Subject: Robot arm to unload our moulding machines

Hello,

We build cells around injection moulding machines and need a six-axis articulated robot arm of our own to take parts out of the mould. We expect to sell 150 cells a year, one arm in each. Our cabinet holds the amplifiers and the safety control. The arm itself should cost us about €15,000 to make.

It must carry 12 kg, gripper included, with the centre of mass up to 100 mm beyond the tool flange and 60 mm off its axis. Stretched out level, it should reach at least 750 mm from the base's turning axis to the flange. Conveyors may stand anywhere around it, so there can be no dead sector. The three main axes should reach 350°/s and the wrist axes 420°/s. A taught point should repeat within 0.1 mm.

Our plinths take an arm of 130 kg at most, and the bare arm standing upright must stay under a guard roof 1.5 m above the plinth. The plinth has three M12 bolts evenly spaced on a 260 mm circle, and two 8 mm pins at 131 mm radius, 128° and 232° round from the front bolt. Grippers fit ISO 9409-1-40-4-M6. Close to the wrist we need two air lines at 6 bar for 4 mm hose, six signals, and 24 V at 2 A.

The cells run three shifts and get hosed down, so we want IP65, and nothing on the outside that can snag in a mould.

For safety we work to ISO 10218-1. If power fails, the arm must hold its load. If the control fails, a runaway of any main axis at full speed and load must be stopped mechanically. And with the drives off, one person must be able to free a single joint to release somebody trapped.

Please send us a proposal.

Regards,
Cell engineering

## Design

**What 12 kg does at each joint**

The worst case is the arm stretched out level. I divide the reach into a 360 mm upper arm, 386 mm from elbow to wrist centre and 90 mm to the flange, 836 mm in all. With axis 2 at 478 mm, the upright arm is 1,314 mm high. Two 450 mm links would also fit under the roof, at 1,468 mm, but the payload's moment would rise from 110 to 128 N·m for reach nobody asked for.

At axis 2 the payload gives 12 × 9.81 × 0.936 = 110 N·m. I estimate about 135 N·m more for the links, so the joint holds about 245 N·m. Axis 3 holds about 100 N·m, of which 68 is payload. Axis 4 sees 12 × 9.81 × 0.199 = 23 N·m with the wrist bent, and axis 6 sees 7 N·m.

**Cables through the middle, motors beside them**

Nothing may hang outside, so the cables and hoses run along the axes of the first four joints, where they twist instead of bending. That needs hollow joints. A motor straight on a hollow 15:1 reducer would have to give 318 / (15 × 0.8) = 26.5 N·m, nearly six times the rotor volume. I put a spur stage in front instead. A 17-tooth pinion drives a 98-tooth gear round the cable tube, and the total ratio is 86.5. A motor of 4.6 N·m then gives 4.6 × 86.5 × 0.8 = 318 N·m rated and 795 peak. The reducer is rated at 400 and 1,000 N·m, and its main bearing takes 1,700 N·m of tilting, and 3,400 in an emergency stop.

The price aim decides how many kinds of drive there are. One large unit serves axes 1 and 2, and one small unit serves axes 3 and 4. The small one has 18 and 99 teeth, a ratio of 82.5, and gives 116 N·m at axis 3 and 46 at axis 4. The reducers are bought, ground and preloaded, with under 1 arcmin of lost motion. The motors are built here from bought stators, rotors, brakes and encoders in turned aluminium housings.

This settles the pedestal. Gear case and motor hang 36 + 169.5 = 205.5 mm below its top, so a height of 243 mm leaves 12.5 mm between the motor and the pedestal's bottom flange, whose top lies at 25 mm.

The upper arm stands on one side of the shoulder. A fork round the elbow would need a second bearing and a wider arm. One hollow unit per joint already carries the tilting moment, and leaves one straight way for the cables.

**A wrist that must enter a mould**

Putting the small gear unit and its motor across axis 5 would take 51 + 26 + 93.5 = 170.5 mm before any housing. I lay both wrist motors along the forearm instead, 1.3 mm apart, each driving a bought duplex worm set in one cheek of a fork. The wrist is then 124 mm over its caps. A pair of mitre gears carries the far drive on to the flange.

Axis 5 gets 0.7 × 39/18 × 28 × 0.62 = 26 N·m rated and 66 peak; the worm set is rated at 35 and 100. The price of this layout is that motor 6 has to follow axis 5, and its reaction loads the axis 5 wheel. With the load level and 60 mm to the side, that wheel carries 22.4 + 0.6 + 7 = 30 N·m. Lifting slowly there takes 30 / (60.7 × 0.62) = 0.80 N·m from a 0.7 N·m motor. That is within its peak of 1.75, but not for long. When both axes turn at full speed in the directions that add, motor 6 would need about 9,300 rpm, so the controller has to slow one of them.

**Iron below, aluminium above**

At 150 a year, dies do not pay, and milling from solid wastes metal: the upper arm's block, 568 × 226 × 95 mm, would weigh 33 kg. So the links are sand-cast and machined at their seats. Pedestal and shoulder are ductile iron, because their weight lies on or near axis 1. Upper arm, elbow, forearm and fork are A356, because axis 2 lifts them. Flat closures are laser-cut sheet. The spur gears are hobbed and case-hardened. The flange spindle is 42CrMo4, because its 10 mm end with two flats carries the mitre gear, and it is nickel-plated against rust.

For IP65, lip seals, O-rings and flange sealant close the joints, and nitrile gaskets lie under the sheet plates. The cast covers screw down metal to metal and squeeze a 3 mm foam seal to 2 mm, so the screws cannot crush it.

**Runaways, and a trapped hand**

I estimate 530 J in a runaway of axis 1 or 2 and 170 J at axis 3, if the cabinet's safety control cuts the torque at the limit. A rubber spring whose force rises evenly to 22 kN would need 2 × 530 / 22,000 = 48 mm of travel, so a cast lug crumples a mild steel tube instead. The large one, 15.88 × 1.6 × 40 mm, takes about 22 kN over 25 mm, or 550 J; the small one, 12.7 × 1.2 × 38 mm, takes 12.6 kN over 23 mm, or 290 J. At 64 mm radius those 23 mm are 21°, over which axis 3's peak torque, if it stays on, adds 289 × 23 / 64 = 104 J to the 170; a 24 mm tube would take only 183 J. A tube that has been hit is replaced. At 88.5 mm radius, 22 kN makes 1.95 kN·m. When axis 2 is stopped, that pulls about 1,950 / 0.195 = 10 kN on one floor bolt, and it exceeds the 1,700 N·m for which unit 1's main bearing is rated, so the reducers are ordered for twice their tilting moment in an emergency stop.

The stops must have done their work before the links meet. Beyond about 127° the elbow would meet the shoulder or pedestal, so axis 2's stop begins at 109.5° each way and ends 16° later, at 125.5°, which costs low reach. With axis 3 at about 150° the forearm's middle is only 360 × sin 30° = 180 mm from axis 2, which the shoulder's 110 mm radius and the forearm's 70 or so fill. That stop begins at 128.5° and ends at 149.5°. No stop on a single axis covers both being bent: with the upper arm level and axis 3 at 127°, the flange would lie 360 − 476 × cos 53° = 74 mm in front of axis 1 and 50 mm beside it, inside the pedestal. Only the controller keeps the wrist out of there.

A fixed stop would take a sector out of axis 1. Its lug therefore pushes a slider that travels 14.5° each way before it meets a tube, and the full ±180° remain.

Every motor has a brake that closes without current. To free a joint, one hand turns a selector on the rear panel from OFF to that joint, and holds a button sunk 11 mm in its guard.

**Threading it together**

Motors and gear units are built and filled on the bench. Unit 1 goes into the pedestal, then the shoulder, unit 2 and the upper arm. The harness goes in with bare contacts, is clipped on each side of axes 1 to 4, and is drawn through each further tube as its link goes on. The wrist is built separately and plugged in while it stands 130 mm out of the forearm; the same slack serves when it is removed. The upper arm's inner cover goes on before the elbow; the other panels and covers come last. An M12 thread in the elbow takes a lifting eye.

**Against the brief**

- Payload 12 kg: met for holding, on rated torque, at axes 1 to 4 and 6. Missed for continuous work at axis 5 in the pose above and near it, 30 against 26 N·m; its heating is to be tested.
- Reach 750 mm: met, 836 mm.
- No dead sector: met, ±180° at the base.
- Speeds: designed for 390°/s or more on the main axes and 475°/s or more on the wrist; to be tested, with the limit on motor 6.
- Repeatability 0.1 mm: to be tested. One arcminute at 836 mm is 0.24 mm, so axis 1, which gravity does not hold to one side, is the risk. The controller must therefore bring it to each taught point from the same side.
- Mass 130 kg: met, 117 kg.
- Height 1.5 m: met, 1,314 mm.
- Plinth and tool flange: met, three 13.5 mm holes on 260 mm, two 8 mm holes, and the ISO pattern.
- Air, signals and 24 V: met, on a plate on the forearm.
- Nothing to snag: met for the arm's own cables and drives; missed at that plate, where the user socket stands 13 mm out and the gripper's hoses and lead begin.
- IP65 and three-shift life: to be tested, once the life of bearings, gears and twisting cables has been worked out for your cycle.
- Holding without power: met. Before friction the brakes hold 692 N·m at axes 1 and 2, 206 at axis 3, 58 at axis 4, 42 at axis 5 and 14 at axis 6. Not shown is that they can also stop the arm from full speed when power fails in mid-move; that needs a sum against the friction work their maker allows.
- Runaway stops: to be tested on axes 1 and 2 with the torque cut at the limit, where they have only 4% in hand, and on axis 3 with peak torque left on, where 290 J against 274 leave 6%. Missed on axes 1 and 2 if peak torque stays on: 795 N·m over 16° adds 222 J, more than the tubes take. At axis 3 the stop's 12.6 kN × 64 mm = 806 N·m is within the 900 for which unit 4's bearing is ordered in an emergency stop, but a stop on axis 1 with the arm stretched out may overload the bearings of units 3 and 4. Missed on axes 2 and 3 where both are bent: the wrist can then strike the pedestal before a stop is reached, which only the controller prevents.
- Freeing one joint: met as to choosing it, while the cabinet supplies 24 V and its key switch stands at manual. Whether one person can hold the button and move the arm is to be tested; axes 2 to 5 can sink when freed, and axis 6 can turn under a load off its axis, so arm and gripper must be supported first, and moving axis 5 by hand turns the flange too.
- ISO 10218-1: to be assessed, with those gaps on axes 1 to 3 open.
- €15,000: not costed; quotations for the bought parts and castings must settle it before release. Two shared gear units, motors built from bought parts, sand castings and laser-cut plates serve it; reducers that outlast a hit may be dearer.

**Next steps**

None of these is in the model that follows yet, and all hold up its release.

1. Find room at axes 1 and 2 for tubes that take peak torque left on: at the same force they need at least 530 / (1,950 − 795) × 88.5 = 41 mm of crush, and so a length of 41 / 25 × 40 = 66 mm.
2. Those 41 mm take 27°, so axis 2's stop must then begin by 127 − 27 = 100° each way, which costs more low reach.
3. Work out what axis 1's stop puts on units 3 and 4.
4. Have the cabinet short a freed motor's windings, so that the joint sinks slowly, and back its 24 V with a battery; test with 12 kg.
5. Give motor 5 a 40 mm stack instead of 32, for 26 × 40 / 32 = 33 N·m. Its plug then stands 8 mm further back, in the harness, which must be laid anew there.
6. Put a smooth hood over the forearm's plate and plugs, and work out the hoses' way past the wrist.
7. Lay out the stops of axes 2 and 3 anew, with narrower ranges or a stop that depends on both angles, so that the wrist cannot strike the pedestal when the control fails.

design.py (build123d, millimetres) builds the pieces and their assembly, and ends with product, the parts list, where each made piece names the folder of its shop programs. Its other words: bodies: what moves as one, the first standing still; joins: how the copies of a body hold; joints: a tree, each at 0 in the pose drawn; stops: copies that meet at the end of a range; couples: gears, screws, belts and cables; followers: pushed along until they touch; cables: drawn only; order: each copy with the way it comes from, and how far; show: about six seconds of the product at work; stands: false if it is held, hung or bolted down; mounted: what a wall, door or bench holds; pushed: stays until it is moved on; yearly: how many are made in a year; spec: the ratings, loads, sizes and flows of such a product; drives: what moves each axis; tools: tool points with their payload. Part 1 of 5:

FILE: design.py
"""Six-axis articulated robot arm for injection moulding cells, with all drives and cables enclosed."""
import functools
import math
from dataclasses import dataclass, replace

from build123d import *


# ---------------------------------------------------------------- axes
SHOULDER_HEIGHT, ARM_LENGTH, SIDE_OFFSET, FOREARM_LENGTH, FLANGE_REACH = 478, 360, 50, 386, 90
POSE = (57, 38, 95.4, 9, 33, 0)  # axes 1 to 6, from the arm pointing straight up
LIMITS = ((-180, 180), (-108, 108), (-127, 127), (-270, 270), (-115, 140), (-270, 270))  # of each axis alone; where several are bent, the controller keeps the links off each other
SPEEDS = (400, 390, 420, 540, 475, 760)  # degrees a second
SEAM = 2  # gap between two links that turn on each other

# ---------------------------------------------------------------- fits, screws and sheet
CHAMFER, FIT, WIDE_FIT, PRESS = 0.5, 0.04, 0.12, 0.03  # lead-in; what comes off a small and a large spigot; what a pressed shaft has over its hole
PILOT_FIT = 0.02  # what comes off the pilots that line up the mitre gears
TIGHT, SNUG, BOND, FLOAT = 0.01, 0.006, 0.03, 0.3  # what a bearing's seat has over or under its ring, and under a small one; play of a bonded seat; end play of a floating ring
# Cap screws are of class 12.9. All screws and the threads of neck and bearing nuts get thread lock. Faces where a link meets a gear unit or the wrist, and a trunnion the tilting body, get flange sealant
PITCH = {3: 0.5, 4: 0.7, 5: 0.8, 6: 1, 8: 1.25, 10: 1.5, 12: 1.75}
CLEARANCE = {3: 3.4, 4: 4.5, 5: 5.5, 6: 6.6, 8: 9, 10: 11}
HEAD = {3: 5.5, 4: 7, 5: 8.5, 6: 10, 8: 13, 10: 16}  # ISO 4762
BUTTON_HEAD, SUNK_HEAD, SUNK_BY = {3: 5.7, 4: 7.6, 5: 9.5, 6: 10.5}, {3: 6.7, 4: 9}, 0.3  # ISO 7380; ISO 10642, and how far it lies under the face
SHEET, GASKET, GASKET_FITTED = 3.04, 1, 0.85  # plates; nitrile under them, free and squeezed
FOAM, FOAM_FITTED, FOAM_WIDTH = 3, 2, 6.5  # closed-cell seals of the cast covers, free and squeezed: a cover's three or four screws share about 400 N
COVER_PAD, RECESS_CORNER = 11, 3.5  # width of the pads on which a cover is screwed down hard; corners of its seal's recess
CORD, CORD_GROOVE = 1.5, (1.2, 2)  # O-rings; their groove's depth and width
RIM_CORD, RIM_GROOVE, RIM_PLAY, RIM_LEAD = 2, (1.5, 2.65), 0.2, (1, 30)  # the O-ring between a small gear case and its pocket; the play there; the pocket's lead-in and its angle
DOWEL_SLOT, DOWEL_ROOM = 1, 0.5  # how much longer than wide a dowel's slot is; room over a dowel's end
STOCK, DRAFT = 2.5, 1.5  # on the machined faces of castings; degrees
PRESSURE_ANGLE, BACKLASH = 20, 0.04

# ---------------------------------------------------------------- pedestal (its front lug points along +x)
PEDESTAL_HEIGHT, FOOT_R, WAIST_R, WAIST_Z, NECK_R, NECK_Z, NECK_TOP_R, RIM_Z = 243, 123, 112.5, 200, 108.7, 206, 108, 5
LUG_ANGLES, LUG_R, LUG_FRONT, LUG_HOLLOW, LUG_ROOT = (0, 120, 240), 144, (142.5, 39), (126, 57, 50), (116, 84)  # radius, z, fillet
LUG_PLAN, LUG_FOOT, LUG_BLEND = ((70, -100, 0), (117, -46, 30), (150, -25, 0), (150, 25, 0), (117, 46, 30), (70, 100, 0)), 45, 2.5  # its flanks sweep into the drum; half the foot's width
REAR_LUG_PLAN, REAR_LUG_HEIGHT = ((85, -44, 0), (145, -23, 6), (145, 23, 6), (85, 44, 0)), 38
FLOOR_BOLT_R, FLOOR_HOLE, FLOOR_RECESS, FLOOR_SEAT_Z = 130, 13.5, 22, 28  # three M12 floor bolts
FLOOR_DOWEL_D, FLOOR_DOWELS = 8, ((131, 128), (131, 232))  # radius, angle
ZERO_MARK_D, ZERO_MARK_DEPTH, ZERO_MARK_ANGLES = 3, 4, (-2.5, 2.5)
IRON_WALL, ARM_WALL, ALLOY_WALL, THIN_WALL = 10, 7, 6, 4
BOTTOM_Z, BOTTOM_RECESS_R, BOTTOM_OPENING_R, BOTTOM_FLANGE, BOTTOM_SCREW_R = 12, 84, 62, 13, 72
BASE_CLIP_X, BASE_CLIP_D = -68, 25  # it grips the harness behind the connector
PANEL_X, PANEL_PAD_WIDTH, PANEL_PAD_HEIGHT = -125, 134, 182  # connector pad at the rear
PANEL_Z, PANEL_SIZE, PANEL_WINDOW = 94, (124, 168), (96, 138)
PANEL_SCREWS = tuple((x, y) for x in (-55, 55) for y in (-76, 0, 76))
SOCKET_Y, SOCKET_SIZE, SOCKET_CUTOUT, SOCKET_SCREWS = -46, (93, 43), (65, 35), (83, 32)  # heavy connector, size 10B
SELECTOR_AT, BUTTON_AT, AIR_INLETS, EARTH_AT = (-32, -6), (-5, -6), ((18, -14), (36, -1)), (35.5, -18)
SELECTOR_WAYS, SELECTOR_TICKS, TICK = range(180, -1, -30), (11.5, 14.5, 18), (0.2, 0.3)  # OFF, then brakes 1 to 6; radii: from, to, and to for OFF; width and depth
BUTTON_GUARD = (22, 16, 14)  # outside, bore, height: the button lies 11 deep in it, and only a fingertip gets there
BOARD_Y, BOARD_SIZE, BOARD_THICK, BOARD_SCREWS, STANDOFF_LENGTH = 40, (88, 54), 1.6, (80, 46), 10
BOARD_HOLE, BOARD_RADIUS = 3.2, 3
BOARD_PORTS, BOARD_INLET = tuple((x, -21) for x in (-27.5, -16.5, -5.5, 5.5, 16.5, 27.5)), (-39, -1)

# ---------------------------------------------------------------- shoulder and its cap
DRUM_R, BARREL_R, BARREL_END, BARREL_BLEND, CAP_SLOPE = 112, 110, 165, 14, 45
ZERO_LUG_ANGLE, ZERO_LUG_Z, ZERO_LUG_SIZE, ZERO_LUG_R = 210, 259, (14, 20), 117
BARREL_MARK_ANGLE = 38  # below level: the zero marks of axis 2
CAP_ROWS = ((GASKET_FITTED, 112, 158.4), (5, 111.5, 154.5), (48, 101, 112), (66, 65, 65))  # height, half width, half length
CAP_SCREWS, CAP_SCOOPS, CAP_SCOOP_D, CAP_SEAT = ((0, -136), (91, 47), (-91, 47)), (270, 15, 165), 21, 12  # places; the way each scoop opens, and its width
CAP_DENT_AT, CAP_DENT_SIZE, CAP_DENT_FLOOR = (54, 52), (34, 20), 50
CAP_OPENING, CAP_FLANGE, CAP_RECESS = (84, 124), 12, (109.5, 154)
CAP_ROOM = ((GASKET_FITTED, 102.5, 147), (18, 102, 135), (45.5, 97.5, 109), (62, 64, 64))
SHOULDER_CLIP_AT, CLIP_TAB = (53, -24, -22), (48, 20, 10)  # under the cap; the tab that carries it
SPOT_FACE = (13, 1.5)  # diameter and depth of a cover screw's seat
UNIT_2_Y, WEB, PAD = 130, 14, 2  # face for gear unit 2; walls that the gear units drive; how far machined pads stand up

# ---------------------------------------------------------------- upper arm (origin on axis 2, z along it)
ARM_HUB_R, ARM_END_R, ARM_FLANK_R, ELBOW_HUB_R = 113, 95, 1600, 88
ARM_ROWS = ((190, 1), (202, 0), (214, 1), (262, 34))  # y and how far the outline is set in
ARM_COVER_ROWS = ((190, 3.5), (185.5, 4), (176, 37))
ARM_COVER_ENDS, ARM_COVER_SEAT = (56, 314), 184.5
ARM_COVER_SCREWS = ((89, 97), (-89, 97), (78, 280), (-78, 280))
ARM_WINDOW_Z, ARM_WINDOW, ARM_COVER_ROOM = 190, (112, 116), (140, 130)
ARM_OPENINGS, ARM_PLATE_INSET = ((0, 58), (ARM_LENGTH, 42)), 37  # z, radius: they reach the hub screws
ARM_PLATE_RIM, ARM_PLATE_SCREW_COUNT = 16, 20  # width of its gasket
ARM_CLIPS, CLIP_Y, CLIP_D, ARM_EARTH_AT = (152, 228), 252.5, 19, (30, 190)  # z of the harness clips; the earth lugs between them
CLIP_REACH, CLIP_BAND = {15: 15.5, 19: 17.5, 25: 20.5}, (12, 1.4)  # by size: from a clip's loop to its screw; its band

# ---------------------------------------------------------------- elbow (origin where axes 3 and 4 cross, z along the forearm)
ELBOW_RIM, ELBOW_FRONT, ELBOW_FRONT_R = -74, 131, 71
ELBOW_END = BARREL_END - SIDE_OFFSET
# outlines: corners as x, z, radius
ELBOW_OUTLINE = ((-70, -175, 50), (14, -175, 50), (40, -112, 80), (97, -30, 70), (72, 33, 50), (2, 71, 14), (-9, 125, 10), (-98, 123, 24), (-101, -14, 90), (-83, -72, 80))
ELBOW_ROWS = ((ELBOW_RIM, ELBOW_OUTLINE),
              (-30, ((-75, -177, 52), (17, -177, 50), (42, -112, 80), (99, -30, 70), (73, 34, 50), (8, 71, 14), (-9, 120, 10), (-80, 116, 24), (-102, -14, 90), (-88, -72, 80))),
              (15, ((-72, -165, 48), (14, -165, 48), (40, -105, 80), (90, -30, 70), (66, 30, 50), (8, 66, 14), (-9, 105, 10), (-62, 100, 24), (-90, -14, 90), (-81, -72, 80))),
              (55, ((-40, -80, 20), (5, -85, 20), (28, -60, 30), (60, -22, 30), (48, 24, 30), (8, 50, 10), (-6, 70, 6), (-40, 66, 16), (-64, -5, 40), (-56, -40, 30))))
ELBOW_BARREL = ((55, -68), (88, -56), (97, -30), (94, 90), (ELBOW_HUB_R, ELBOW_END))  # radius, y
ELBOW_CONE = ((20, 91, 73.5), (ELBOW_FRONT, ELBOW_FRONT_R, ELBOW_FRONT_R))  # z, half height, half width
ELBOW_FACE_Y, ELBOW_LIP_Y = -101, -83
ELBOW_FACE = ((-32, -152, 18), (2, -152, 18), (28, -106, 80), (85, -30, 62), (62, 20, 40), (-8, 58, 20), (-20, 114, 6), (-78, 112, 14), (-76, -10, 60), (-48, -72, 80))
ELBOW_CREASE_AT, ELBOW_CREASES = (46, -140), ((18, 2), (27, 4))  # two creases start there: how each is turned from the one before, and how the cover falls beyond it
ELBOW_SCREWS, ELBOW_SCOOPS, ELBOW_SCOOP_D, ELBOW_SEAT_Y = ((-85, 2), (36, 29), (28, -117)), (185, 60, 340), 17, -82
ELBOW_LIP = 2.5  # round the cover's seal
ELBOW_OPENING = ((-58, -162, 35), (2, -162, 35), (19, -104, 40), (82, -30, 45), (58, 12, 25), (20, 16, 12), (-6, 52, 12), (-74, 52, 14), (-72, -14, 60), (-69, -72, 80))
ELBOW_ROOM = ((-66, ((-65, -170, 45), (9, -170, 45), (35, -110, 80), (92, -30, 62), (67, 28, 40), (0, 58, 14), (-92, 58, 14), (-95, -14, 80), (-78, -72, 80))),
              (-30, ((-70, -171, 47), (12, -171, 45), (37, -110, 80), (93, -30, 62), (68, 29, 40), (4, 58, 14), (-82, 58, 14), (-96, -14, 80), (-83, -72, 80))),
              (13, ((-67, -158, 43), (9, -158, 43), (35, -103, 80), (84, -30, 62), (61, 25, 40), (4, 58, 14), (-66, 58, 14), (-84, -14, 80), (-76, -72, 80))),
              (48, ((-38, -84, 18), (4, -88, 18), (26, -60, 30), (58, -22, 30), (46, 22, 26), (6, 48, 10), (-40, 50, 10), (-62, -5, 40), (-54, -42, 30))))
ELBOW_BARREL_ROOM = ((52, -62), (83, -51), (91, -28), (88, 76))
ELBOW_FLANGE, ELBOW_COLLAR, UNIT_3_Y, UNIT_3_TURN, UNIT_4_Z = 14, 8, 94, 25, 82
ELBOW_CLIP_Z, ELBOW_CLIP_X, ELBOW_RIB, FORE_CLIP_D = -98, -48, (72, 12), 15  # the harness turns between two clips on a rib in the nose; the second lies on axis 4
EYE_AT, EYE_SEAT, EYE_THREAD, EYE_BOSS = (-28, -24, -178), (30, 4.5), (12, 21), (18, 39)  # takes a lifting eye DIN 580 M12

# ---------------------------------------------------------------- wrist (origin at its centre; the root frame leans with the worms)
WRIST_LEAN, ROOT_Z, ROOT_FRONT_Z = 15, -97, -76
ROOT_OUTLINE = ((-86.5, -48, 20), (-72, -64, 20), (6, -64, 20), (28.5, -42, 14), (29.5, 0, 0), (28.5, 42, 14), (6, 64, 20), (-72, 64, 20), (-86.5, 48, 20), (-87.5, 0, 0))  # x, y, radius; it falls away from the parting at y = 0
CHEEK_R, CHEEK_OUT, CHEEK_IN, WEB_OUT, WORM_BOSS_R = 57, 58, 21.5, 49, 18
WEB_OUTLINE = ((-86, -84, 0), (27.5, -84, 0), (27, -48, 20), (0, 0, 0), (-24, 49, 0), (-62, 28, 26), (-86, -52, 40))  # x, z, radius
WEB_FACE, WEB_RIDGE = ((-72, -84, 0), (22, -84, 0), (22, -49, 15), (0, -6, 0), (-24, 44, 0), (-55, 25, 22), (-71, -54, 30)), 35  # the webs thin toward their ridges
SLOT_OUTLINE = ((-100, -49, 0), (-30, -33, 8), (-18, -43, 8), (-3, -46, 8), (11, -93, 3), (70, -93, 0), (70, 70, 0), (-100, 70, 0))
CHEEK_RING_R, CHEEK_RING_IN, SLOT_FILLET = (47, 44), 19.5, 14
FLANGE_RELIEF = ((17, -93, 4), (70, -93, 0), (70, -30, 0), (17, -70, 8))  # room for the flange at the end of axis 5
CAP_R, CAP_OUT, CAP_EDGE, CAP_HOLE_R, CAP_HOLE_D, CAP_HOLE_TURN = 52, 62, 1.5, 38, 4, 15
TILT_R, TILT_HALF, NECK_D, NECK_END, NECK_STEP = 42, 18, 40, 79, (37, 50)
NECK_RINGS, NECK_RING = (65, 71), (1.5, 0.5)  # two grooves round the neck; width and depth
FLANGE_D, FLANGE_THICK, FLANGE_CIRCLE, FLANGE_RECESS, FLANGE_SCREW = 50, 8, 40, (25, 4), 6  # ISO 9409-1-40-4-M6
ROOT_SCREWS, ROOT_SEAT_Z, PLUG_AT, PLUG_BOSS = ((-72, 52), (-72, -52)), -71, (-53, -28), (9, 54)
REBATE_SCREWS, REBATE_SEAT, REBATE_R = ((20, 40), (20, -40)), -109, 7
ROOT_DOWELS, ROOT_DOWEL = ((-6, 55), (-6, -55)), (4, 12)
WORM_MODULE, WORM_D, WORM_STARTS, WHEEL_TEETH, WHEEL_Y, WHEEL_WIDTH, WHEEL_D, WHEEL_HUB_D = 1.5, 16, 2, 56, 36, 14, 88, 23
WORM_X = -(WORM_D + WORM_MODULE * WHEEL_TEETH) / 2
WORM_THREAD, WORM_NOSE, WORM_BEARING_Z, WORM_END, WORM_BORE = (-14, 11), (9, 13, 8), -74, -92.5, 20
SPUR_TEETH, SPUR_WIDTH, SPUR_BORE, SPUR_HUB_D, SPUR_KEY = (39, 29), 8, 10, 18, 3  # on the worms of axes 5 and 6
SPUR_ROOM, PINION_ROOM, NUT_THREAD = (32, 14), 17, (30, 6)  # diameter and depth; diameter; thread and its length
CHEEK_CHAMBER_D, CAP_THREAD, CAP_RING_D, CAP_PILOT, CAP_BEARING_Y = 91, 90, 100, (92, 53.5), 47
CHEEK_COLLAR_D, WHEEL_PLAY = 71, 0.5  # the wheel's rim reaches over a collar round the bearing of axis 5, and runs so far clear of the fork
CAP_RING_PRESS, CAP_RING_OVER = 0.08, 0.08  # what the ring has over its seat; what its bore and thread are cut over size, since pressing closes them by up to 0.06 and the anodising by 0.02
CAP_FLOAT, CAP_RELIEF = 0.8, (24, 2.5)  # end play of the bearing in a cap; room for the circlip behind it
CAP_END = CAP_BEARING_Y + 0.3  # it stands clear of the ring's seat, so that a cap seats on its flange alone
CHEEK_SEAL, CHEEK_BEARING_Y = (50, 58, 4), 24
SEAL_LEAD, TRUNNION_LEAD, SPINDLE_LEAD = 25, 46.4, 22  # the cones that open the lips: their angle, and the diameters they start from (DIN 3760)
TRUNNION_FLANGE, TRUNNION_PILOT, TRUNNION_SCREW_R, TRUNNION_SCREWS, TRUNNION_SCREW_SEAT = (54, 33), (33, 15.5), 20, (70, 150, 210, 290), 28.5
NECK_THREAD, NECK_SEAT, NECK_FLATS, NECK_BEARING_Z = 32, 38, 32, 65
NECK_PILOT = (31, 17, 25)  # diameter, from, to: the neck's nose lies in the bored core of its thread, right round the bearing behind the mitre gear
MITRE_MODULE, MITRE_TEETH, MITRE_WIDTH, MITRE_D, MITRE_PLAY = 2, 14, 6.5, 30, 0.01
MITRE_BORE, MITRE_FLATS, MITRE_FRONT, MITRE_BACK = 10, 8, 10.5, 19
END_SCREW, END_WASHER, END_GAP = (4, 10), (4.3, 12, 1.6), 0.3  # they clamp a gear on the end of its shaft, which stands back in it; on a worm they take its thrust
WHEEL_DOWEL, WHEEL_DOWEL_R, WHEEL_DOWEL_SUNK = (6, 12), 18, 5  # it clocks the wheel of axis 5 as that is pressed on
WHEEL_SCREW, WHEEL_THREAD, WHEEL_SCREW_SUNK = (5, 16), 10, 2  # they clamp that wheel on its trunnion's flange, and are tightened to 7.5 N m
WHEEL_SCREWS = (35, 95, 125, 235, 265, 325)  # between the trunnion's own screws, on their circle
MOTOR_PLATE, MOTOR_WAYS, MOTOR_TURNS = 7, (24, 259), (270, 115)  # the way from each worm to its motor, and how that is turned
MOTOR_PLATE_SCREWS, MOTOR_PLATE_DOWELS = ((-72, -30), (-61, 0), (-72, 30), (-28, -49), (-21, 0), (-28, 49)), ((-73, -12), (2, 10))

# ---------------------------------------------------------------- forearm (origin as the elbow's)
FOREARM_START = ELBOW_FRONT + SEAM
FOREARM_ROWS = ((FOREARM_START, ((-70.5, -29.4, 68), (-29.4, -71, 68), (29.4, -71, 68), (70.5, -29.4, 68), (71, 0, 0), (70.5, 29.4, 68), (29.4, 71, 68), (-29.4, 71, 68), (-70.5, 29.4, 68), (-71, 0, 0))),
                (180, ((-69.5, -36, 48), (-41, -66, 48), (34, -66, 56), (69.5, -33, 56), (70.3, 0, 0), (69.5, 33, 56), (34, 66, 56), (-41, 66, 48), (-69.5, 36, 48), (-70.3, 0, 0))),
                (230, ((-65.5, -43, 34), (-47, -65, 34), (35, -65, 38), (62.5, -38, 34), (63.5, 0, 0), (62.5, 38, 34), (35, 65, 38), (-47, 65, 34), (-65.5, 43, 34), (-66.5, 0, 0))))
FOREARM_WALL, FOREARM_FLANGE = 10, 18  # at the rear and at the wrist
FOREARM_OPENING = ((-80.5, -38.5, 10), (-53, -58.5, 12), (-24.5, -58.5, 12), (11, -23.5, 12), (11, 23.5, 12), (-24.5, 58.5, 12), (-53, 58.5, 12), (-80.5, 38.5, 10))
FORE_CLIP_ANGLE, FORE_CLIP_R, FORE_CLIP_Z, FORE_CLIP_BOSS = 225, 45, 155, (32, 12)  # the harness is gripped on a boss of the web
FORE_EARTH_ANGLE = 270  # of the earth lug, between two hub screws
PLATE_X = -71.5
PLATE_OUTLINE = ((0, 137, 8), (34, 176, 20), (34, 226, 20), (28, 257, 12), (-28, 257, 12), (-34, 226, 20), (-34, 176, 20))  # across, along, radius
PLATE_WINDOW = ((-25, 170, 7), (12, 170, 7), (12, 250, 7), (-12, 250, 7), (-12, 212, 8), (-25, 195, 7))
PLATE_SCREWS, AIR_OUTLETS, USER_SOCKET_AT, VENT_AT = ((0, 150), (22, 241), (-22, 241)), ((0, 190), (0, 213)), (0, 238), (-18, 179)
SIDE_SCREW_AT, SIDE_SCREW_ANGLE = (-55, -55, 232), 225

# ---------------------------------------------------------------- bought bearings and seals: bore, outside, width
BEARINGS = {"6004": (20, 42, 12), "6001": (12, 28, 8), "698": (8, 19, 6), "6804": (20, 32, 7), "6902": (15, 28, 7), "61810": (50, 65, 7), "3902": (15, 28, 10), "NKIA 5901": (12, 24, 16)}
SPINDLE_SEAL = (24, 32, 4)
CIRCLIP, CIRCLIP_GROOVE = (1, 2.2, 3.6, 3.3, 1.7), (14.3, 1.1, 1.2)  # DIN 471 15: thickness, back, lugs, gap, holes; its groove's diameter and width, and the shaft beyond
KEYS = {3: (14, 1.8, 1.4), 5: (12, 3, 2.3)}  # DIN 6885 by width: length, depth in the shaft, in the hub
SEALING_RINGS = {5: (9, 1), 8: (12, 1)}  # DIN 7603 by bore: outside, thickness
SHIMS = {10: (18, 0.3), 12: (18, 0.3), 20: (28, 0.5), 50: (54, 0.3)}  # by bore: outside, thickness; picked to take the play out of the mitre gears, the spindle's bearings, the duplex worms and the bearings of axis 5
PANEL_NUTS = {10: (0.75, 12, 2), 12: (1, 17, 4), 16: (1, 19, 2.5)}  # by thread: pitch, across flats, height
BLIND_NUT, EARTH_STUD, EARTH_NUT, LOCK_WASHER = (5.4, 6.4, 11), 18, (8, 4.7), (5.3, 10, 0.5)  # M4: shank, body, length; M5
EARTH_LUGS = {3: (3, 0.5, 3.2, 6.2, 1.2), 5: (4.7, 0.8, 8, 17, 2.3)}  # by screw: ring's radius and thickness; barrel from, to, and its radius
EARTH_DEPTH, EARTH_PAIR = 5.3, (-5, 5)  # of a lug's thread; the wire that arrives and the one that goes on each have a lug and a screw of their own


@dataclass(frozen=True)
class Motor:
    """A servomotor with brake and encoder: its flange lies on z = 0, and the shaft, on which the pinion is cut, points up."""
    name: str
    frame: str
    d: float
    spigot: tuple  # diameter, height
    screw: tuple  # thread, length, radius
    ear: tuple  # width, thickness, fillet
    seal: tuple
    front: str  # bearings
    rear: str
    stack: tuple  # outside, bore, length
    winding: float  # its overhang at each end
    rotor_bore: float
    brake_size: str
    module: float
    teeth: int
    pinion: tuple  # where its neck starts; from, to
    torque: float  # N m, rated

    brake = property(lambda m: BRAKES[m.brake_size])
    lip_z = property(lambda m: m.spigot[1] - m.seal[2])
    front_z = property(lambda m: m.lip_z - 2 - BEARINGS[m.front][2])
    stack_top = property(lambda m: m.front_z - 2 - m.winding)
    stack_z = property(lambda m: m.stack_top - m.stack[2])
    shield_top = property(lambda m: m.stack_z - m.winding - 1)
    housing_end = property(lambda m: m.shield_top - SHIELD_SPIGOT)
    brake_top = property(lambda m: m.housing_end - 5)
    encoder_top = property(lambda m: m.brake_top - m.brake[1])
    cover_end = property(lambda m: m.encoder_top - ENCODER[1] - 2.5)
    lead_r = property(lambda m: m.d / 2 - 6.5)


# motors; the large one gives its rated torque with 16 kPa in its air gap, and so holds the stretched arm without cooling
BRAKES = {"Large": (66, 25, 8, 470), "Slim": (44, 20, 2.5, 170), "Short": (44, 14, 0.7, 120), "Light": (44, 14, 0.3, 115)}  # diameter, length, N m, grams
LARGE_MOTOR = Motor(name="Large", frame="Large", d=76, spigot=(36, 4), screw=(6, 16, 44), ear=(14, 8, 5), seal=(20, 30, 7), front="6004", rear="6001", stack=(70, 48, 85), winding=6, rotor_bore=22,
                    brake_size="Large", module=1, teeth=17, pinion=(9, 18.5, 31.5), torque=4.6)
SHORT_MOTOR = Motor(name="Short", frame="Slim", d=51, spigot=(24, 3), screw=(4, 12, 30), ear=(10, 6, 4), seal=(15, 21, 3), front="6902", rear="698", stack=(46, 26, 32), winding=4, rotor_bore=14,
                    brake_size="Short", module=0.7, teeth=18, pinion=(4, 12, 21), torque=0.7)
LONG_MOTOR = replace(SHORT_MOTOR, name="Long", stack=(46, 26, 80), brake_size="Slim", torque=1.75)
FLANGE_MOTOR = replace(SHORT_MOTOR, brake_size="Light")  # of axis 6: driven back through the worm, this brake slips at 30 N m on the flange
MOTOR_EARS, SHIELD_SPIGOT, PILOT_DEPTH = (110, 250), 8, 1.5  # the shield centres the brake, and the brake the encoder
UNIT_LEADS, WRIST_LEADS = 155, 275  # where the winding's leads stand: the shield fits in three places
SHIELD_SCREWS, BRAKE_SCREWS, ENCODER_SCREWS, COVER_SCREWS, MOTOR_EARTH_ANGLE, COVER_SCREW_R = (35, 155, 275), (72, 192, 297), (97, 277), (128, 250), 317, 18  # angles from the leads
ENCODER, ENCODER_BORE, ENCODER_EAR, ENCODER_PILOT = (28, 12), 6, 2, 22  # diameter, length
SOCKETS, SOCKET_RIM, SOCKET_DEPTH, PLUG_LENGTH = {"Motor": (0, 9.6, 14, 10), "Encoder": (48, 7, 7, 6)}, 2.2, 7.5, 11  # angle, length, width, and its plug's height
SOCKET_SEATS, CHAMBER_PITCH = {"Motor": 5, "Encoder": -2}, 4.2  # over the cover's side: the power socket stands on a pod, and its wires turn in the 9 mm between it and the encoder


@dataclass(frozen=True)
class Stop:
    """An end stop on a reducer's flange: a post on a foot carries two sleeves of mild steel tube, and a cast lug crumples one of them to a third of its length."""
    radii: tuple
    foot: float  # thickness
    sleeve: tuple  # diameter, wall, length
    seat: tuple  # its diameter and depth
    line: tuple  # the sleeve's axis touches a circle of this radius, so far ahead of the post, and so high over the flange
    buffer: float  # diameter of the plug's head in its mouth, which takes a mere touch
    dowel: tuple
    lug_z: float

    over = property(lambda s: s.seat[0] / 2 + 2)  # from the sleeve's axis to the top of the post
    nose = property(lambda s: math.degrees(math.atan((s.sleeve[2] - s.seat[1] + BUFFER_HEAD - s.line[1]) / (s.line[0] - s.buffer / 2))))  # from where the axis touches to where the lug does


# Stretched out, with 12 kg, at full speed and with rotors and gravity, the arm brings 530 J to the stop of axis 1 or 2, and 170 J to that of axis 3; the safety controller has cut the torque at the limit.
# A large sleeve takes 22 kN over 25 mm, which is 550 J in 16 degrees; a small one 12.6 kN over 23 mm, 290 J in 21 degrees, enough even with the peak torque of axis 3 left on. A sleeve that has been hit is replaced
LARGE_STOP = Stop(radii=(79, 100), foot=14, sleeve=(15.88, 1.6, 40), seat=(16, 2.5), line=(88.5, 21, 31), buffer=14, dowel=(8, 16), lug_z=39)
SMALL_STOP = Stop(radii=(55.5, 76), foot=11, sleeve=(12.7, 1.2, 38), seat=(12.8, 2), line=(64, 24, 20), buffer=12, dowel=(5, 12), lug_z=30)


@dataclass(frozen=True)
class Unit:
    """A bought hollow reducer on a gear case with its motor: it lies on its link at z = 0 and drives the next one above; the motor stands at +x."""
    name: str
    rating: tuple  # of the reducer, N m: rated, tilting, and tilting in an emergency stop
    grams: tuple  # of its case, output and input
    face: float
    output_d: float
    body_d: float
    spigot_d: float
    flange_d: float
    input: tuple  # diameters of its pilot and its flange
    gear_screw: tuple  # thread, length, radius
    teeth: int  # of the centre gear
    gear_z: tuple
    case_d: float
    case_flange: float
    pocket_d: float
    floor: tuple
    tube: tuple  # bore, outside
    tube_seal: tuple
    plugs: tuple  # radius, angles
    filler_r: float  # of a plug in the output, for a unit that stands upright
    earth_r: float
    pilot: tuple  # diameter, height
    screw: int
    screw_r: float
    dowel: tuple  # diameter, length, radius
    mount: tuple  # thread, length, radius
    ring: float  # the link's wall that carries it
    stop: Stop
    motor: Motor

    flange_top = property(lambda u: u.case_flange + RING_FLANGE)
    top = property(lambda u: u.face + u.pilot[1])
    distance = property(lambda u: u.motor.module * (u.motor.teeth + u.teeth) / 2)
    ratio = property(lambda u: REDUCER_RATIO * u.teeth / u.motor.teeth)


# gear units of axes 1 and 2, and of axes 3 and 4
LARGE = Unit(name="Large", rating=(400, 1700, 3400), grams=(3200, 7400, 500), face=75, output_d=130, body_d=156, spigot_d=160, flange_d=200, input=(40, 62), gear_screw=(5, 16, 26), teeth=98, gear_z=(-17, -5),
             case_d=169, case_flange=8, pocket_d=203, floor=(-36, -20), tube=(28, 32), tube_seal=(32, 42, 7), plugs=(73, (40, 180)), filler_r=26.5, earth_r=58,
             pilot=(68, 4), screw=10, screw_r=45, dowel=(6, 12, 56), mount=(8, 35, 92), ring=22, stop=LARGE_STOP, motor=LARGE_MOTOR)
SMALL = Unit(name="Small", rating=(130, 450, 900), grams=(1200, 1850, 300), face=51, output_d=85, body_d=110, spigot_d=107, flange_d=132, input=(32, 50), gear_screw=(4, 12, 21), teeth=99, gear_z=(-13.5, -5.5),
             case_d=113, case_flange=7, pocket_d=135, floor=(-26, -14.5), tube=(23, 26), tube_seal=(26, 34, 4), plugs=(40, (110, 250)), filler_r=0, earth_r=40,
             pilot=(44, 3), screw=6, screw_r=30, dowel=(4, 10, 37), mount=(5, 30, 61), ring=18, stop=SMALL_STOP, motor=SHORT_MOTOR)
REDUCER_RATIO, RING_FLANGE, RUNNING, BARB, TUBE_END = 15, 10, 0.06, 0.35, 7
OUTPUT_ANGLES, GEAR_SCREW_ANGLES = tuple(22.5 + a for a in range(0, 360, 45)), tuple(range(0, 360, 60))
MOUNT_ANGLES, CASE_SCREW_ANGLES = tuple(range(30, 360, 30)), (135, 225, 315)
GEAR_EFFICIENCY, WORM_EFFICIENCY, OVERLOAD = 0.8, 0.62, 2.5  # the worms' is that of a slow move, with their spur stage
MITRE_TORQUE = (8, 15)  # N m, rated and peak, to which the amplifier holds motor 6; the mitre gears bear 35
# The bearing behind the spindle's mitre gear takes 1.8 kN at the peak and 3.6 kN when the brake slips; that behind the cross shaft's takes 2.1 and 4.3 kN
BEARING_KINDS = {"3902": "double-row angular contact ball bearing", "61810": "thin section bearing", "NKIA 5901": "combined needle roller and angular contact ball bearing"}

# ---------------------------------------------------------------- end stops of axes 1 to 3, each under four of its reducer's screws and on two dowels; angles are from a stop's middle
OVERRUN, STOP_LUG = 1.5, 14  # degrees past each limit; degrees that a cast lug takes
BUFFER_HEAD, BUFFER_STEM, STOP_SEAT = 2.5, 4, 5  # lengths; what is left of the foot under a screw's head
STOP_ANGLE, STOP_END, STOP_GAP, STOP_SCREWS, STOP_DOWELS = 75, 52, 21, (-45, -15, 15, 45), (-30, 30)  # the block of axes 2 and 3; on axis 2 the gap parts two posts, and the middle screws lie in it
# on axis 1 the lug pushes a slider along a track, which lets it go a full turn; the track bridges the screws in its middle
TRACK_ANGLE, TRACK_END, TRACK_POST, TRACK_SCREWS, TRACK_DOWELS = 105, 81, 69, (-75, -45, 45, 75), (-60, 60)
TRACK_STOP, TRACK_REBATE = replace(LARGE_STOP, radii=(82, 100), line=(*LARGE_STOP.line[:2], 24), lug_z=54), (84, 3)  # the slider's toe runs in the rebate: radius, height
SLIDER_END, SLIDER_DOG, SLIDER_R, SLIDER_HEIGHT, SLIDER_PLAY = 16, 6, 99, 52, 0.2  # its wings pass under the lug, which keeps it from tipping


# ================================================================ frames of the links, and of what they carry
TO_Y, FROM_Y, FLIP = Rot(-90, 0, 0), Rot(90, 0, 0), Rot(180, 0, 0)  # z along +y, along -y, along -z
UP, DOWN = (Align.CENTER, Align.CENTER, Align.MIN), (Align.CENTER, Align.CENTER, Align.MAX)
BASE = Rot(0, 0, -POSE[0])
SHOULDER = Location()
UPPER = Pos(0, 0, SHOULDER_HEIGHT) * Rot(0, POSE[1], 0)
ELBOW = UPPER * Pos(0, SIDE_OFFSET, ARM_LENGTH) * Rot(0, POSE[2], 0)
FOREARM = ELBOW * Rot(0, 0, POSE[3])
ROOT = Pos(0, 0, FOREARM_LENGTH) * Rot(0, -WRIST_LEAN, 0)
WRIST = FOREARM * ROOT
TILT = WRIST * Rot(0, WRIST_LEAN + POSE[4], 0)
CAP = Pos(0, 0, SHOULDER_HEIGHT) * Rot(CAP_SLOPE, 0, 0)
ELBOW_SIDE = Plane.XZ.offset(-ELBOW_RIM).location
PANEL = Plane((PANEL_X, 0, PANEL_Z), (0, -1, 0), (-1, 0, 0)).location
PLATE = Plane((PLATE_X, 0, 0), (0, -1, 0), (-1, 0, 0)).location
ARM_OUTSIDE = Plane((0, ARM_ROWS[-1][0], 0), (-1, 0, 0), (0, 1, 0)).location
# each gear unit in the link that carries it, and in the link that its output holds
UNIT_1 = OUTPUT_1 = Pos(0, 0, PEDESTAL_HEIGHT)
OUTPUT_2 = Pos(0, UNIT_2_Y, 0) * TO_Y * Rot(0, 0, 90)
UNIT_2 = Pos(0, 0, SHOULDER_HEIGHT) * OUTPUT_2
UNIT_3 = Pos(0, UNIT_3_Y, 0) * TO_Y * Rot(0, 0, UNIT_3_TURN)
OUTPUT_3 = Pos(0, SIDE_OFFSET, ARM_LENGTH) * UNIT_3
UNIT_4 = OUTPUT_4 = Pos(0, 0, UNIT_4_Z) * Rot(0, 0, 180)
# harness clips, by size, in the elbow and in the forearm
ELBOW_CLIP_Y = FORE_CLIP_D / 2 + CLIP_BAND[1]
ELBOW_CLIPS = {CLIP_D: Pos(ELBOW_CLIP_X, ELBOW_CLIP_Y, ELBOW_CLIP_Z) * FROM_Y, FORE_CLIP_D: Pos(0, ELBOW_CLIP_Y, ELBOW_CLIP_Z) * FROM_Y * Rot(0, 0, 180)}
FORE_CLIP = Rot(0, 0, FORE_CLIP_ANGLE) * Pos(FORE_CLIP_R, 0, FORE_CLIP_Z) * Rot(0, 0, 90)


# ================================================================ sketches that several pieces use
def polar(radius, angle):
    return radius * math.cos(math.radians(angle)), radius * math.sin(math.radians(angle))


def around(radius, angles):
    return tuple(polar(radius, angle) for angle in angles)


def grid(size, centre=(0, 0)):
    return tuple((centre[0] + i * size[0] / 2, centre[1] + j * size[1] / 2) for i in (-1, 1) for j in (-1, 1))


def above(z):
    return Pos(0, 0, z)


def below(z):
    return Pos(0, 0, z) * FLIP


def from_below(places):
    """The same places, in a frame that is turned over."""
    return tuple((x, -y) for x, y in places)


def lean(length):
    """What the draft takes over that length."""
    return abs(length) * math.tan(math.radians(DRAFT))


def at_y(y):
    """The plane across y, with x and z as its coordinates; it looks along -y."""
    return Plane.XZ.offset(-y)


def at_x(x):
    """The plane across x, with y and z as its coordinates."""
    return Plane.YZ.offset(x)


def at_z(z):
    return Plane.XY.offset(z)


def outline(corners, plane=Plane.XY):
    """A closed outline from corners (u, v, radius)."""
    points, edges, ends = [Vector(*c[:2]) for c in corners], [], []
    for k, corner in enumerate(points):
        radius = corners[k][2] if len(corners[k]) > 2 else 0
        back, on = (points[k - 1] - corner).normalized(), (points[(k + 1) % len(points)] - corner).normalized()
        half = math.radians(back.get_angle(on)) / 2
        ends.append((corner + back * radius / math.tan(half), corner + on * radius / math.tan(half)))
        if radius:
            edges.append(Edge.make_three_point_arc(ends[k][0], corner + (back + on).normalized() * radius * (1 / math.sin(half) - 1), ends[k][1]))
        else:
            edges.append(None)
    chain = [e for k, arc in enumerate(edges) for e in (arc, Edge.make_line(ends[k][1], ends[(k + 1) % len(ends)][0])) if e]
    return plane * Face(Wire(chain))


def inset(corners, by):
    """The corners of an outline that lies so far inside an anticlockwise one."""
    result = []
    for k, (u, v, radius) in enumerate(corners):
        corner = Vector(u, v)
        a, b = (corner - Vector(*corners[k - 1][:2])).normalized(), (Vector(*corners[(k + 1) % len(corners)][:2]) - corner).normalized()
        moved = corner + Vector(-a.Y - b.Y, a.X + b.X) * by / (1 + a.dot(b))
        result.append((moved.X, moved.Y, radius and max(radius - math.copysign(1, a.cross(b).Z) * by, 2)))
    return result


def ellipse(plane, half_width, half_length, at=(0, 0)):
    with BuildSketch(plane) as sketch, Locations(at):
        Ellipse(half_width, half_length)
    return sketch.sketch


def rectangle(plane, size, radius, at=(0, 0)):
    with BuildSketch(plane) as sketch, Locations(at):
        RectangleRounded(*size, radius)
    return sketch.sketch


def circle(plane, radius, at=(0, 0)):
    with BuildSketch(plane) as sketch, Locations(at):
        Circle(radius)
    return sketch.sketch


def sector(inner, outer, angle):
    """A part of a ring, to that angle on each side of +x."""
    with BuildSketch() as sketch:
        Circle(outer)
        Circle(inner, mode=Mode.SUBTRACT)
        add(outline(((0, 0), *around(2 * outer, (-angle, 0, angle)))), mode=Mode.INTERSECT)
        fillet([corner for corner in sketch.vertices() if abs(corner.Y) > 1], 1)
    return sketch.sketch


def arm_outline(plane, by):
    """The upper arm seen along its axes: two round ends and two hollow flanks."""
    to_hub, to_end = ARM_FLANK_R + ARM_HUB_R, ARM_FLANK_R + ARM_END_R
    along = (to_hub ** 2 - to_end ** 2 + ARM_LENGTH ** 2) / (2 * ARM_LENGTH)
    centre, end = Vector(math.sqrt(to_hub ** 2 - along ** 2), along), Vector(0, ARM_LENGTH)
    low, high = centre.normalized() * (ARM_HUB_R - by), end + (centre - end).normalized() * (ARM_END_R - by)
    waist = centre - Vector(ARM_FLANK_R + by, 0)
    left = lambda p: Vector(-p.X, p.Y)
    arcs = ((left(low), (0, by - ARM_HUB_R), low), (low, waist, high), (high, (0, ARM_LENGTH + ARM_END_R - by), left(high)), (left(high), left(waist), left(low)))
    return plane * Face(Wire([Edge.make_three_point_arc(*arc) for arc in arcs]))


def half(*corners):
    """Half section of a body that is round about z, from corners (radius, z) or (radius, z, fillet)."""
    return outline(corners, Plane.XZ)


def section(start, outside, inside=(), edge=CHAMFER, sharp=None):
    """Half section of a turned piece: from z = start up, each step is (diameter, z where it ends). Outside corners are broken, but for those at z = sharp."""
    def stairs(steps):
        return [Vector(d / 2, z) for (d, end), begin in zip(steps, (start, *(s[1] for s in steps))) for z in (begin, end)]
    points, corners = stairs(outside) + stairs(inside or ((0, outside[-1][1]),))[::-1], []
    points = [p for k, p in enumerate(points) if (p - points[k - 1]).length > 1e-6]
    for k, p in enumerate(points):
        back, on = points[k - 1] - p, points[(k + 1) % len(points)] - p
        size = min(edge, 0.4 * back.length, 0.4 * on.length)
        broken = p.X > 0 and on.cross(back).Z > 0 and size >= 0.2 and p.Y != sharp
        corners += [p + back.normalized() * round(size, 1), p + on.normalized() * round(size, 1)] if broken else [p]
    return Plane.XZ * Face(Wire.make_polygon(corners))


def groove(d, other, z, width):
    """Half section of a groove between two diameters, from z up."""
    return half((d / 2, z), (other / 2, z), (other / 2, z + width), (d / 2, z + width))


def seal_lead(start, d, z):
    """Both ends (radius, z) of the cone that leads a lip from the diameter start, at z, up to its track."""
    return (start / 2, z), (d / 2, round(z + (d - start) / 2 / math.tan(math.radians(SEAL_LEAD)), 2))


def cut_edge(first, second):
    """Takes the corner off a round piece, between a point of its face and one of its flank."""
    revolve(half(first, (second[0], first[1]), second), Axis.Z, mode=Mode.SUBTRACT)


def flank(module, teeth, radius, play=BACKLASH):
    """Half the angle that an involute tooth takes at that radius."""
    pitch = module * teeth / 2
    roll = lambda r: (lambda a: math.tan(a) - a)(math.acos(min(pitch * math.cos(math.radians(PRESSURE_ANGLE)) / r, 1)))
    return math.degrees((math.pi * module / 2 - play) / (2 * pitch) + roll(pitch) - roll(radius))


def gear_outline(module, teeth):
    """Involute teeth, the first on +x."""
    pitch = module * teeth / 2
    root, tip = pitch - 1.25 * module, pitch + module
    start = max(root, pitch * math.cos(math.radians(PRESSURE_ANGLE)))
    radii, edges = (start, (start + tip) / 2 - 0.1 * module, tip), []
    for k in range(teeth):
        at, foot = 360 * k / teeth, flank(module, teeth, start)
        up, down = ([polar(r, at + side * flank(module, teeth, r)) for r in radii] for side in (-1, 1))
        edges += [Edge.make_three_point_arc(*up), Edge.make_line(up[2], down[2]), Edge.make_three_point_arc(*down[::-1]), Edge.make_line(polar(root, at + foot), polar(root, at + 360 / teeth - foot))]
        if start > root:
            edges += [Edge.make_line(polar(root, at - foot), up[0]), Edge.make_line(down[0], polar(root, at + foot))]
    return Face(Wire(edges))


def key_outline(width, d, z):
    """A key's bed in the +x side of a shaft of that diameter, with its middle at z."""
    length, depth, _ = KEYS[width]
    with BuildSketch(at_x(d / 2 - depth)) as sketch, Locations((0, z)):
        SlotOverall(length, width, rotation=90)
    return sketch.sketch


def keyway(width, d):
    """The slot for a key in a hub of that bore."""
    return outline(((0, -width / 2), (d / 2 + KEYS[width][2], -width / 2), (d / 2 + KEYS[width][2], width / 2), (0, width / 2)))

@dataclass(frozen=True)
class Holes:
    """Like holes that go down from z = 0 of a frame. kind: drilled, flat, reamed, bored, tapped, or a dowel's slot; recess: a counterbore's diameter and depth."""
    frame: Location
    at: tuple
    d: float
    depth: float
    kind: str = "drilled"
    through: bool = False
    recess: tuple = (0, 0)
    sink: float = 0
    fine: float = 0
    lead: tuple = (CHAMFER, 45)  # of a bored hole: width, and angle to its axis
    way: float = 0  # of a slot: its angle to x

    pitch = property(lambda h: h.fine or PITCH[h.d])
    core = property(lambda h: {"tapped": lambda: round(h.d - h.pitch + 0.001, 1), "reamed": lambda: round(h.d) - (0.2 if h.d <= 13 else 0.5)}.get(h.kind, lambda: h.d)())
    flat = property(lambda h: h.kind in ("flat", "bored") or h.core > 25)  # its floor
    drilled = property(lambda h: h.depth + (0 if h.through else 3 * h.pitch if h.kind == "tapped" else 1 if h.kind == "reamed" else 0))

    def reversed(self):
        """The same through holes, entered from the other side."""
        return replace(self, frame=self.frame * below(-self.depth), at=tuple((x, -y) for x, y in self.at))

    def seats(self, frame, lift=0):
        """Where the screws' heads bear, once the piece stands in that frame."""
        return [frame * self.frame * Pos(x, y, lift - self.recess[1]) for x, y in self.at]

    def threads(self):
        """As a bought piece lists them."""
        return [thread(False, self.d, self.pitch, spot(self.frame, (*at, 0)), spot(self.frame, (*at, -self.depth))) for at in self.at]

    def tool(self):
        if self.kind == "slot":
            with BuildSketch() as slot:
                SlotCenterToCenter(DOWEL_SLOT, self.d, self.way)
            return Solid.extrude(slot.sketch.face(), (0, 0, -self.depth))
        r, (wide, sunk) = self.d / 2, self.recess
        lead = (self.sink - self.d) / 2 if self.sink else self.lead[0] if self.kind == "bored" else 0
        corners = [(0, 0), *([(wide / 2, 0), (wide / 2, -sunk)] if wide else []), *([(r + lead, -sunk)] if lead else []), (r, -sunk - lead / math.tan(math.radians(self.lead[1]))), (r, -self.depth)]
        if self.drilled > self.depth:
            corners += [(self.core / 2, -self.depth), (self.core / 2, -self.drilled)]
        point = 0 if self.through or self.flat else 0.3 * self.core
        return Solid.revolve(half(*corners, (0, -self.drilled - point)), 360, Axis.Z)


def cut_holes(*rows):
    for row in rows:
        add([row.frame * Pos(x, y) * row.tool() for x, y in row.at], mode=Mode.SUBTRACT)


CENTRE = ((0, 0),)


def dowel_slot(frame, at, d, depth, through=False, toward=(0, 0)):
    """It points at the pilot or the other dowel that centres the piece, so that its own dowel sets only the angle."""
    return Holes(frame, (at,), d + PILOT_FIT, depth, "slot", through, way=math.degrees(math.atan2(at[1] - toward[1], at[0] - toward[0])))


def dowel_pair(frame, places, d, depth, through=False):
    """A reamed hole for the first of two dowels, and a slot for the second."""
    return Holes(frame, places[:1], d, depth, "reamed", through), dowel_slot(frame, places[1], d, depth, through, places[0])


# ================================================================ the skin of each link, as one solid
@functools.cache
def pedestal_skin():
    with BuildPart() as lug:
        revolve(half((0, 0), (LUG_R, 0), (*LUG_FRONT, 4), LUG_HOLLOW, LUG_ROOT, (0, LUG_ROOT[1])), Axis.Z)
        extrude(outline(LUG_PLAN), LUG_ROOT[1] + 1, dir=(0, 0, 1), taper=2, mode=Mode.INTERSECT)
        fillet(lug.edges().filter_by(GeomType.BSPLINE), LUG_BLEND)  # the ridges
        for way in (1, -1):
            extrude(outline(((0, way * LUG_FOOT), (LUG_R, way * LUG_FOOT), (LUG_R, way * LUG_R), (0, way * LUG_R))), RIM_Z, dir=(0, 0, 1), mode=Mode.SUBTRACT)
    with BuildPart() as rear_lug:
        extrude(outline(REAR_LUG_PLAN), REAR_LUG_HEIGHT, dir=(0, 0, 1), taper=DRAFT)
        fillet(rear_lug.faces().sort_by(Axis.Z)[-1].edges(), 2)
    with BuildPart() as skin:
        revolve(half((0, RIM_Z), (FOOT_R, RIM_Z), (WAIST_R, WAIST_Z, 4), (NECK_R, NECK_Z, 4), (NECK_TOP_R, PEDESTAL_HEIGHT), (0, PEDESTAL_HEIGHT)), Axis.Z)
        add(lug.part)
        for angle in LUG_ANGLES[1:]:
            add(rear_lug.part, rotation=(0, 0, angle))
        loft([outline(((-80, y), (PANEL_X, y, 3), (PANEL_X, -y, 3), (-80, -y)), at_z(z))
              for z, y in ((RIM_Z, PANEL_PAD_WIDTH / 2 + lean(PANEL_PAD_HEIGHT)), (PANEL_PAD_HEIGHT, PANEL_PAD_WIDTH / 2))])
    return skin.part


@functools.cache
def shoulder_skin():
    bottom = PEDESTAL_HEIGHT + SEAM
    with BuildPart() as skin:
        extrude(circle(at_z(bottom), DRUM_R), SHOULDER_HEIGHT + 2 * DRUM_R - bottom)
        extrude(circle(at_y(BARREL_END), BARREL_R, (0, SHOULDER_HEIGHT)), BARREL_END)
        fillet(skin.edges().filter_by(GeomType.BSPLINE), BARREL_BLEND)
        split(bisect_by=Plane(CAP), keep=Keep.BOTTOM)
        x, y = polar(ZERO_LUG_R, ZERO_LUG_ANGLE)
        extrude(rectangle(at_x(x), ZERO_LUG_SIZE, 3, (y + 4, ZERO_LUG_Z)), 14, taper=-3)
    return skin.part


def scoops(frame, places, angles, d, floor, wider=0):
    """The recesses of a cover's screws, open to its edge; wider: the wall round them."""
    def plan(z, r):
        return outline(((-r, -r, r - 2), (35, -r - 4), (35, r + 4), (-r, r, r - 2)), at_z(z)).outer_wire()
    scoop = Solid.make_loft([plan(floor, d / 2 + wider), plan(floor + 70, d / 2 + wider + 2 * lean(70))], ruled=True)
    return [frame * Pos(*at) * Rot(0, 0, angle) * scoop for at, angle in zip(places, angles)]


@functools.cache
def cap_skin():
    with BuildPart() as skin:
        loft([ellipse(at_z(z), *size) for z, *size in CAP_ROWS], ruled=True)
        loft([ellipse(at_z(CAP_DENT_FLOOR + up), CAP_DENT_SIZE[0] + out, CAP_DENT_SIZE[1] + out, CAP_DENT_AT) for up, out in ((0, -1), (20, 1))], mode=Mode.SUBTRACT)
        add(scoops(Location(), CAP_SCREWS, CAP_SCOOPS, CAP_SCOOP_D, CAP_SEAT + SPOT_FACE[1]), mode=Mode.SUBTRACT)
    return skin.part


@functools.cache
def arm_skin():
    with BuildPart() as skin:
        loft([arm_outline(at_y(y), by) for y, by in ARM_ROWS], ruled=True)
        for z, first, last in ((0, BARREL_R, ARM_HUB_R - 1.5), (ARM_LENGTH, ELBOW_HUB_R, ARM_END_R - 1.5)):
            loft([circle(at_y(BARREL_END + SEAM), first, (0, z)), circle(at_y(ARM_ROWS[0][0]), last, (0, z))])
    return skin.part


@functools.cache
def arm_cover_skin():
    with BuildPart() as skin:
        loft([arm_outline(at_y(y), by) for y, by in ARM_COVER_ROWS], ruled=True)
        back, front = ARM_COVER_ROWS[0][0] + 1, ARM_COVER_ROWS[-1][0] - 1
        for z, radius in ((0, ARM_HUB_R), (ARM_LENGTH, ARM_END_R)):
            loft([circle(at_y(back), radius, (0, z)), circle(at_y(front), radius + 0.5, (0, z))], mode=Mode.SUBTRACT)
        loft([outline(((-130, low), (130, low), (130, high), (-130, high)), at_y(y))
              for y, low, high in ((back, *ARM_COVER_ENDS), (front, ARM_COVER_ENDS[0] + 0.5, ARM_COVER_ENDS[1] - 0.5))], mode=Mode.INTERSECT)
    return skin.part


def barrel_section(profile):
    """Half section of a body that is round about y, from radius and y; its corners are rounded."""
    return outline(((0, profile[0][1]), *((r, y, 25) for r, y in profile[:-1]), profile[-1], (0, profile[-1][1])))


@functools.cache
def elbow_skin():
    with BuildPart() as skin:
        loft([outline(corners, at_y(y)) for y, corners in ELBOW_ROWS])
        revolve(barrel_section(ELBOW_BARREL), Axis.Y)
        loft([ellipse(at_z(z), *size) for z, *size in ELBOW_CONE])
    return skin.part


def cover_facets(y):
    """The planes of the elbow cover's two facets, each of which falls away from its crease."""
    planes = [Plane((ELBOW_CREASE_AT[0], y, ELBOW_CREASE_AT[1]), (0, 0, 1), (0, -1, 0))]
    for turn, slope in ELBOW_CREASES:
        planes.append(Plane(planes[-1].location * Rot(0, 0, turn) * Rot(-slope, 0, 0)))
    return planes[1:]


@functools.cache
def elbow_cover_skin():
    with BuildPart() as skin:
        loft([outline(ELBOW_OUTLINE, at_y(ELBOW_RIM - GASKET_FITTED)), outline(inset(ELBOW_OUTLINE, 1), at_y(ELBOW_LIP_Y)), outline(ELBOW_FACE, at_y(ELBOW_FACE_Y))], ruled=True)
        for facet in cover_facets(ELBOW_FACE_Y):
            split(bisect_by=facet, keep=Keep.BOTTOM)
        add(scoops(ELBOW_SIDE, ELBOW_SCREWS, ELBOW_SCOOPS, ELBOW_SCOOP_D, ELBOW_RIM - ELBOW_SEAT_Y + SPOT_FACE[1]), mode=Mode.SUBTRACT)
    return skin.part


def forearm_body(by):
    with BuildPart() as body:
        loft([*(outline(inset(corners, by), at_z(z)) for z, corners in FOREARM_ROWS), outline(inset(ROOT_OUTLINE, by), Plane(ROOT).offset(ROOT_Z))])
    return body.part


def rebates(wider):
    """Two grooves along the forearm's lower corners lead to the screws that hold the wrist."""
    r, (x, y) = REBATE_R + wider, REBATE_SCREWS[0]
    return [ROOT * Solid.extrude(outline(((x - r, way * (y - r), r), (x + 60, way * (y - r + lean(60))), (x + 60, way * (y + 40)), (x - r + lean(40), way * (y + 40))), at_z(REBATE_SEAT + wider)), (0, 0, -110))
            for way in (1, -1)]


@functools.cache
def forearm_skin():
    with BuildPart() as skin:
        add(forearm_body(0))
        loft([outline(PLATE_OUTLINE, Plane(PLATE)), outline(inset(PLATE_OUTLINE, -2), Plane(PLATE).offset(-18))])
        add(rebates(0), mode=Mode.SUBTRACT)
    return skin.part


@functools.cache
def fork_block():
    """The wrist fork before its slot."""
    with BuildPart() as web:
        loft([outline(WEB_OUTLINE, at_y(0)), *(outline(inset(WEB_OUTLINE, by), at_y(-y)) for y, by in ((WEB_RIDGE, lean(WEB_RIDGE)), (WEB_RIDGE + 4, 3))), outline(WEB_FACE, at_y(-WEB_OUT))], ruled=True)
    with BuildPart() as side:
        add(web.part)
        revolve(FROM_Y * half((0, 0), (CHEEK_R + lean(CHEEK_OUT / 2), 0), (CHEEK_R - lean(CHEEK_OUT / 2), CHEEK_OUT, 3), (0, CHEEK_OUT)), Axis.Y)
        with Locations(FROM_Y * Pos(*PLUG_AT)):
            Cone(PLUG_BOSS[0] + lean(PLUG_BOSS[1]), PLUG_BOSS[0], PLUG_BOSS[1], align=UP)
        revolve(Pos(*WORM_PLACES[0]) * half((0, ROOT_Z + 8), (WORM_BOSS_R, ROOT_Z + 8), (WORM_BOSS_R, -52, 20), (WORM_BOSS_R - 5, -38), (0, -38)), Axis((*WORM_PLACES[0], 0), (0, 0, 1)))
        (x, y), z = ROOT_SCREWS[1], ROOT_FRONT_Z - 2
        extrude(outline(((x - 9.5, y + 20), (x - 8.5, y - 8.5, 8), (x + 8.5, y - 8.5, 8), (x + 9.5, y + 20)), at_z(z)), ROOT_SEAT_Z + 1 - z, dir=(0, 0, 1))
    with BuildPart() as block:
        loft([outline(ROOT_OUTLINE, at_z(ROOT_Z)), outline(inset(ROOT_OUTLINE, 0.5), at_z(ROOT_FRONT_Z))])
        fillet(block.faces().sort_by(Axis.Z)[-1].edges(), 3)
        for way in (1, -1):
            split(bisect_by=Plane(Pos(0, way * WEB_RIDGE, ROOT_FRONT_Z) * Rot(-way * DRAFT, 0, 0)), keep=Keep.BOTTOM)
        add([side.part, side.part.mirror(Plane.XZ)])
    return block.part


@functools.cache
def fork_slot():
    with BuildPart() as slot:
        extrude(outline(SLOT_OUTLINE, at_y(0)), CHEEK_IN, both=True)
        extrude(outline(FLANGE_RELIEF, at_y(0)), FLANGE_D / 2 + 1.5, both=True)
        (x0, z0, _), (x1, z1, _) = SLOT_OUTLINE[:2]
        floor = Plane((x0, 0, z0), (0, 1, 0), (x1 - x0, 0, z1 - z0))
        extrude(outline(((-30, -5), (30, -5), (30, 20), (-30, 20)), floor) - outline(((-CHEEK_IN - 0.2, -0.2, SLOT_FILLET), (CHEEK_IN + 0.2, -0.2, SLOT_FILLET), (CHEEK_IN + 0.2, 30), (-CHEEK_IN - 0.2, 30)), floor),
                56, dir=floor.z_dir, mode=Mode.SUBTRACT)
        for side in (1, -1):
            loft([circle(at_y(side * y), r) for y, r in zip((CHEEK_IN, CHEEK_RING_IN), CHEEK_RING_R)], mode=Mode.SUBTRACT)
    return slot.part


@functools.cache
def fork_skin():
    return fork_block() - fork_slot()


# ================================================================ servomotors
def motor_flange_outline(m):
    """Round, with two ears, whose screws go in from the motor's side."""
    with BuildSketch() as sketch:
        Circle(m.d / 2)
        for angle in MOTOR_EARS:
            with Locations(polar(m.screw[2] / 2, angle)):
                SlotCenterToCenter(m.screw[2], m.ear[0], rotation=angle)
        fillet([corner for corner in sketch.vertices() if abs(corner.Y) > 1 and Vector(corner).length < m.d / 2 + 0.01], m.ear[2])
    return sketch.sketch


def motor_screw_holes(m):
    return Holes(above(0), around(m.screw[2], MOTOR_EARS), CLEARANCE[m.screw[0]], m.ear[1], through=True)


def radial(d, z, angle):
    """On a cylinder: z points out, x down."""
    return Rot(0, 0, angle) * Pos(d / 2, 0, z) * Rot(0, 90, 0)


def shield_screw_holes(m):
    """Through the housing's wall."""
    return [Holes(radial(m.d, m.shield_top - SHIELD_SPIGOT / 2, UNIT_LEADS + angle), CENTRE, CLEARANCE[3], (m.d - m.stack[0]) / 2 + 0.5, through=True, sink=SUNK_HEAD[3] + 2 * SUNK_BY) for angle in SHIELD_SCREWS]
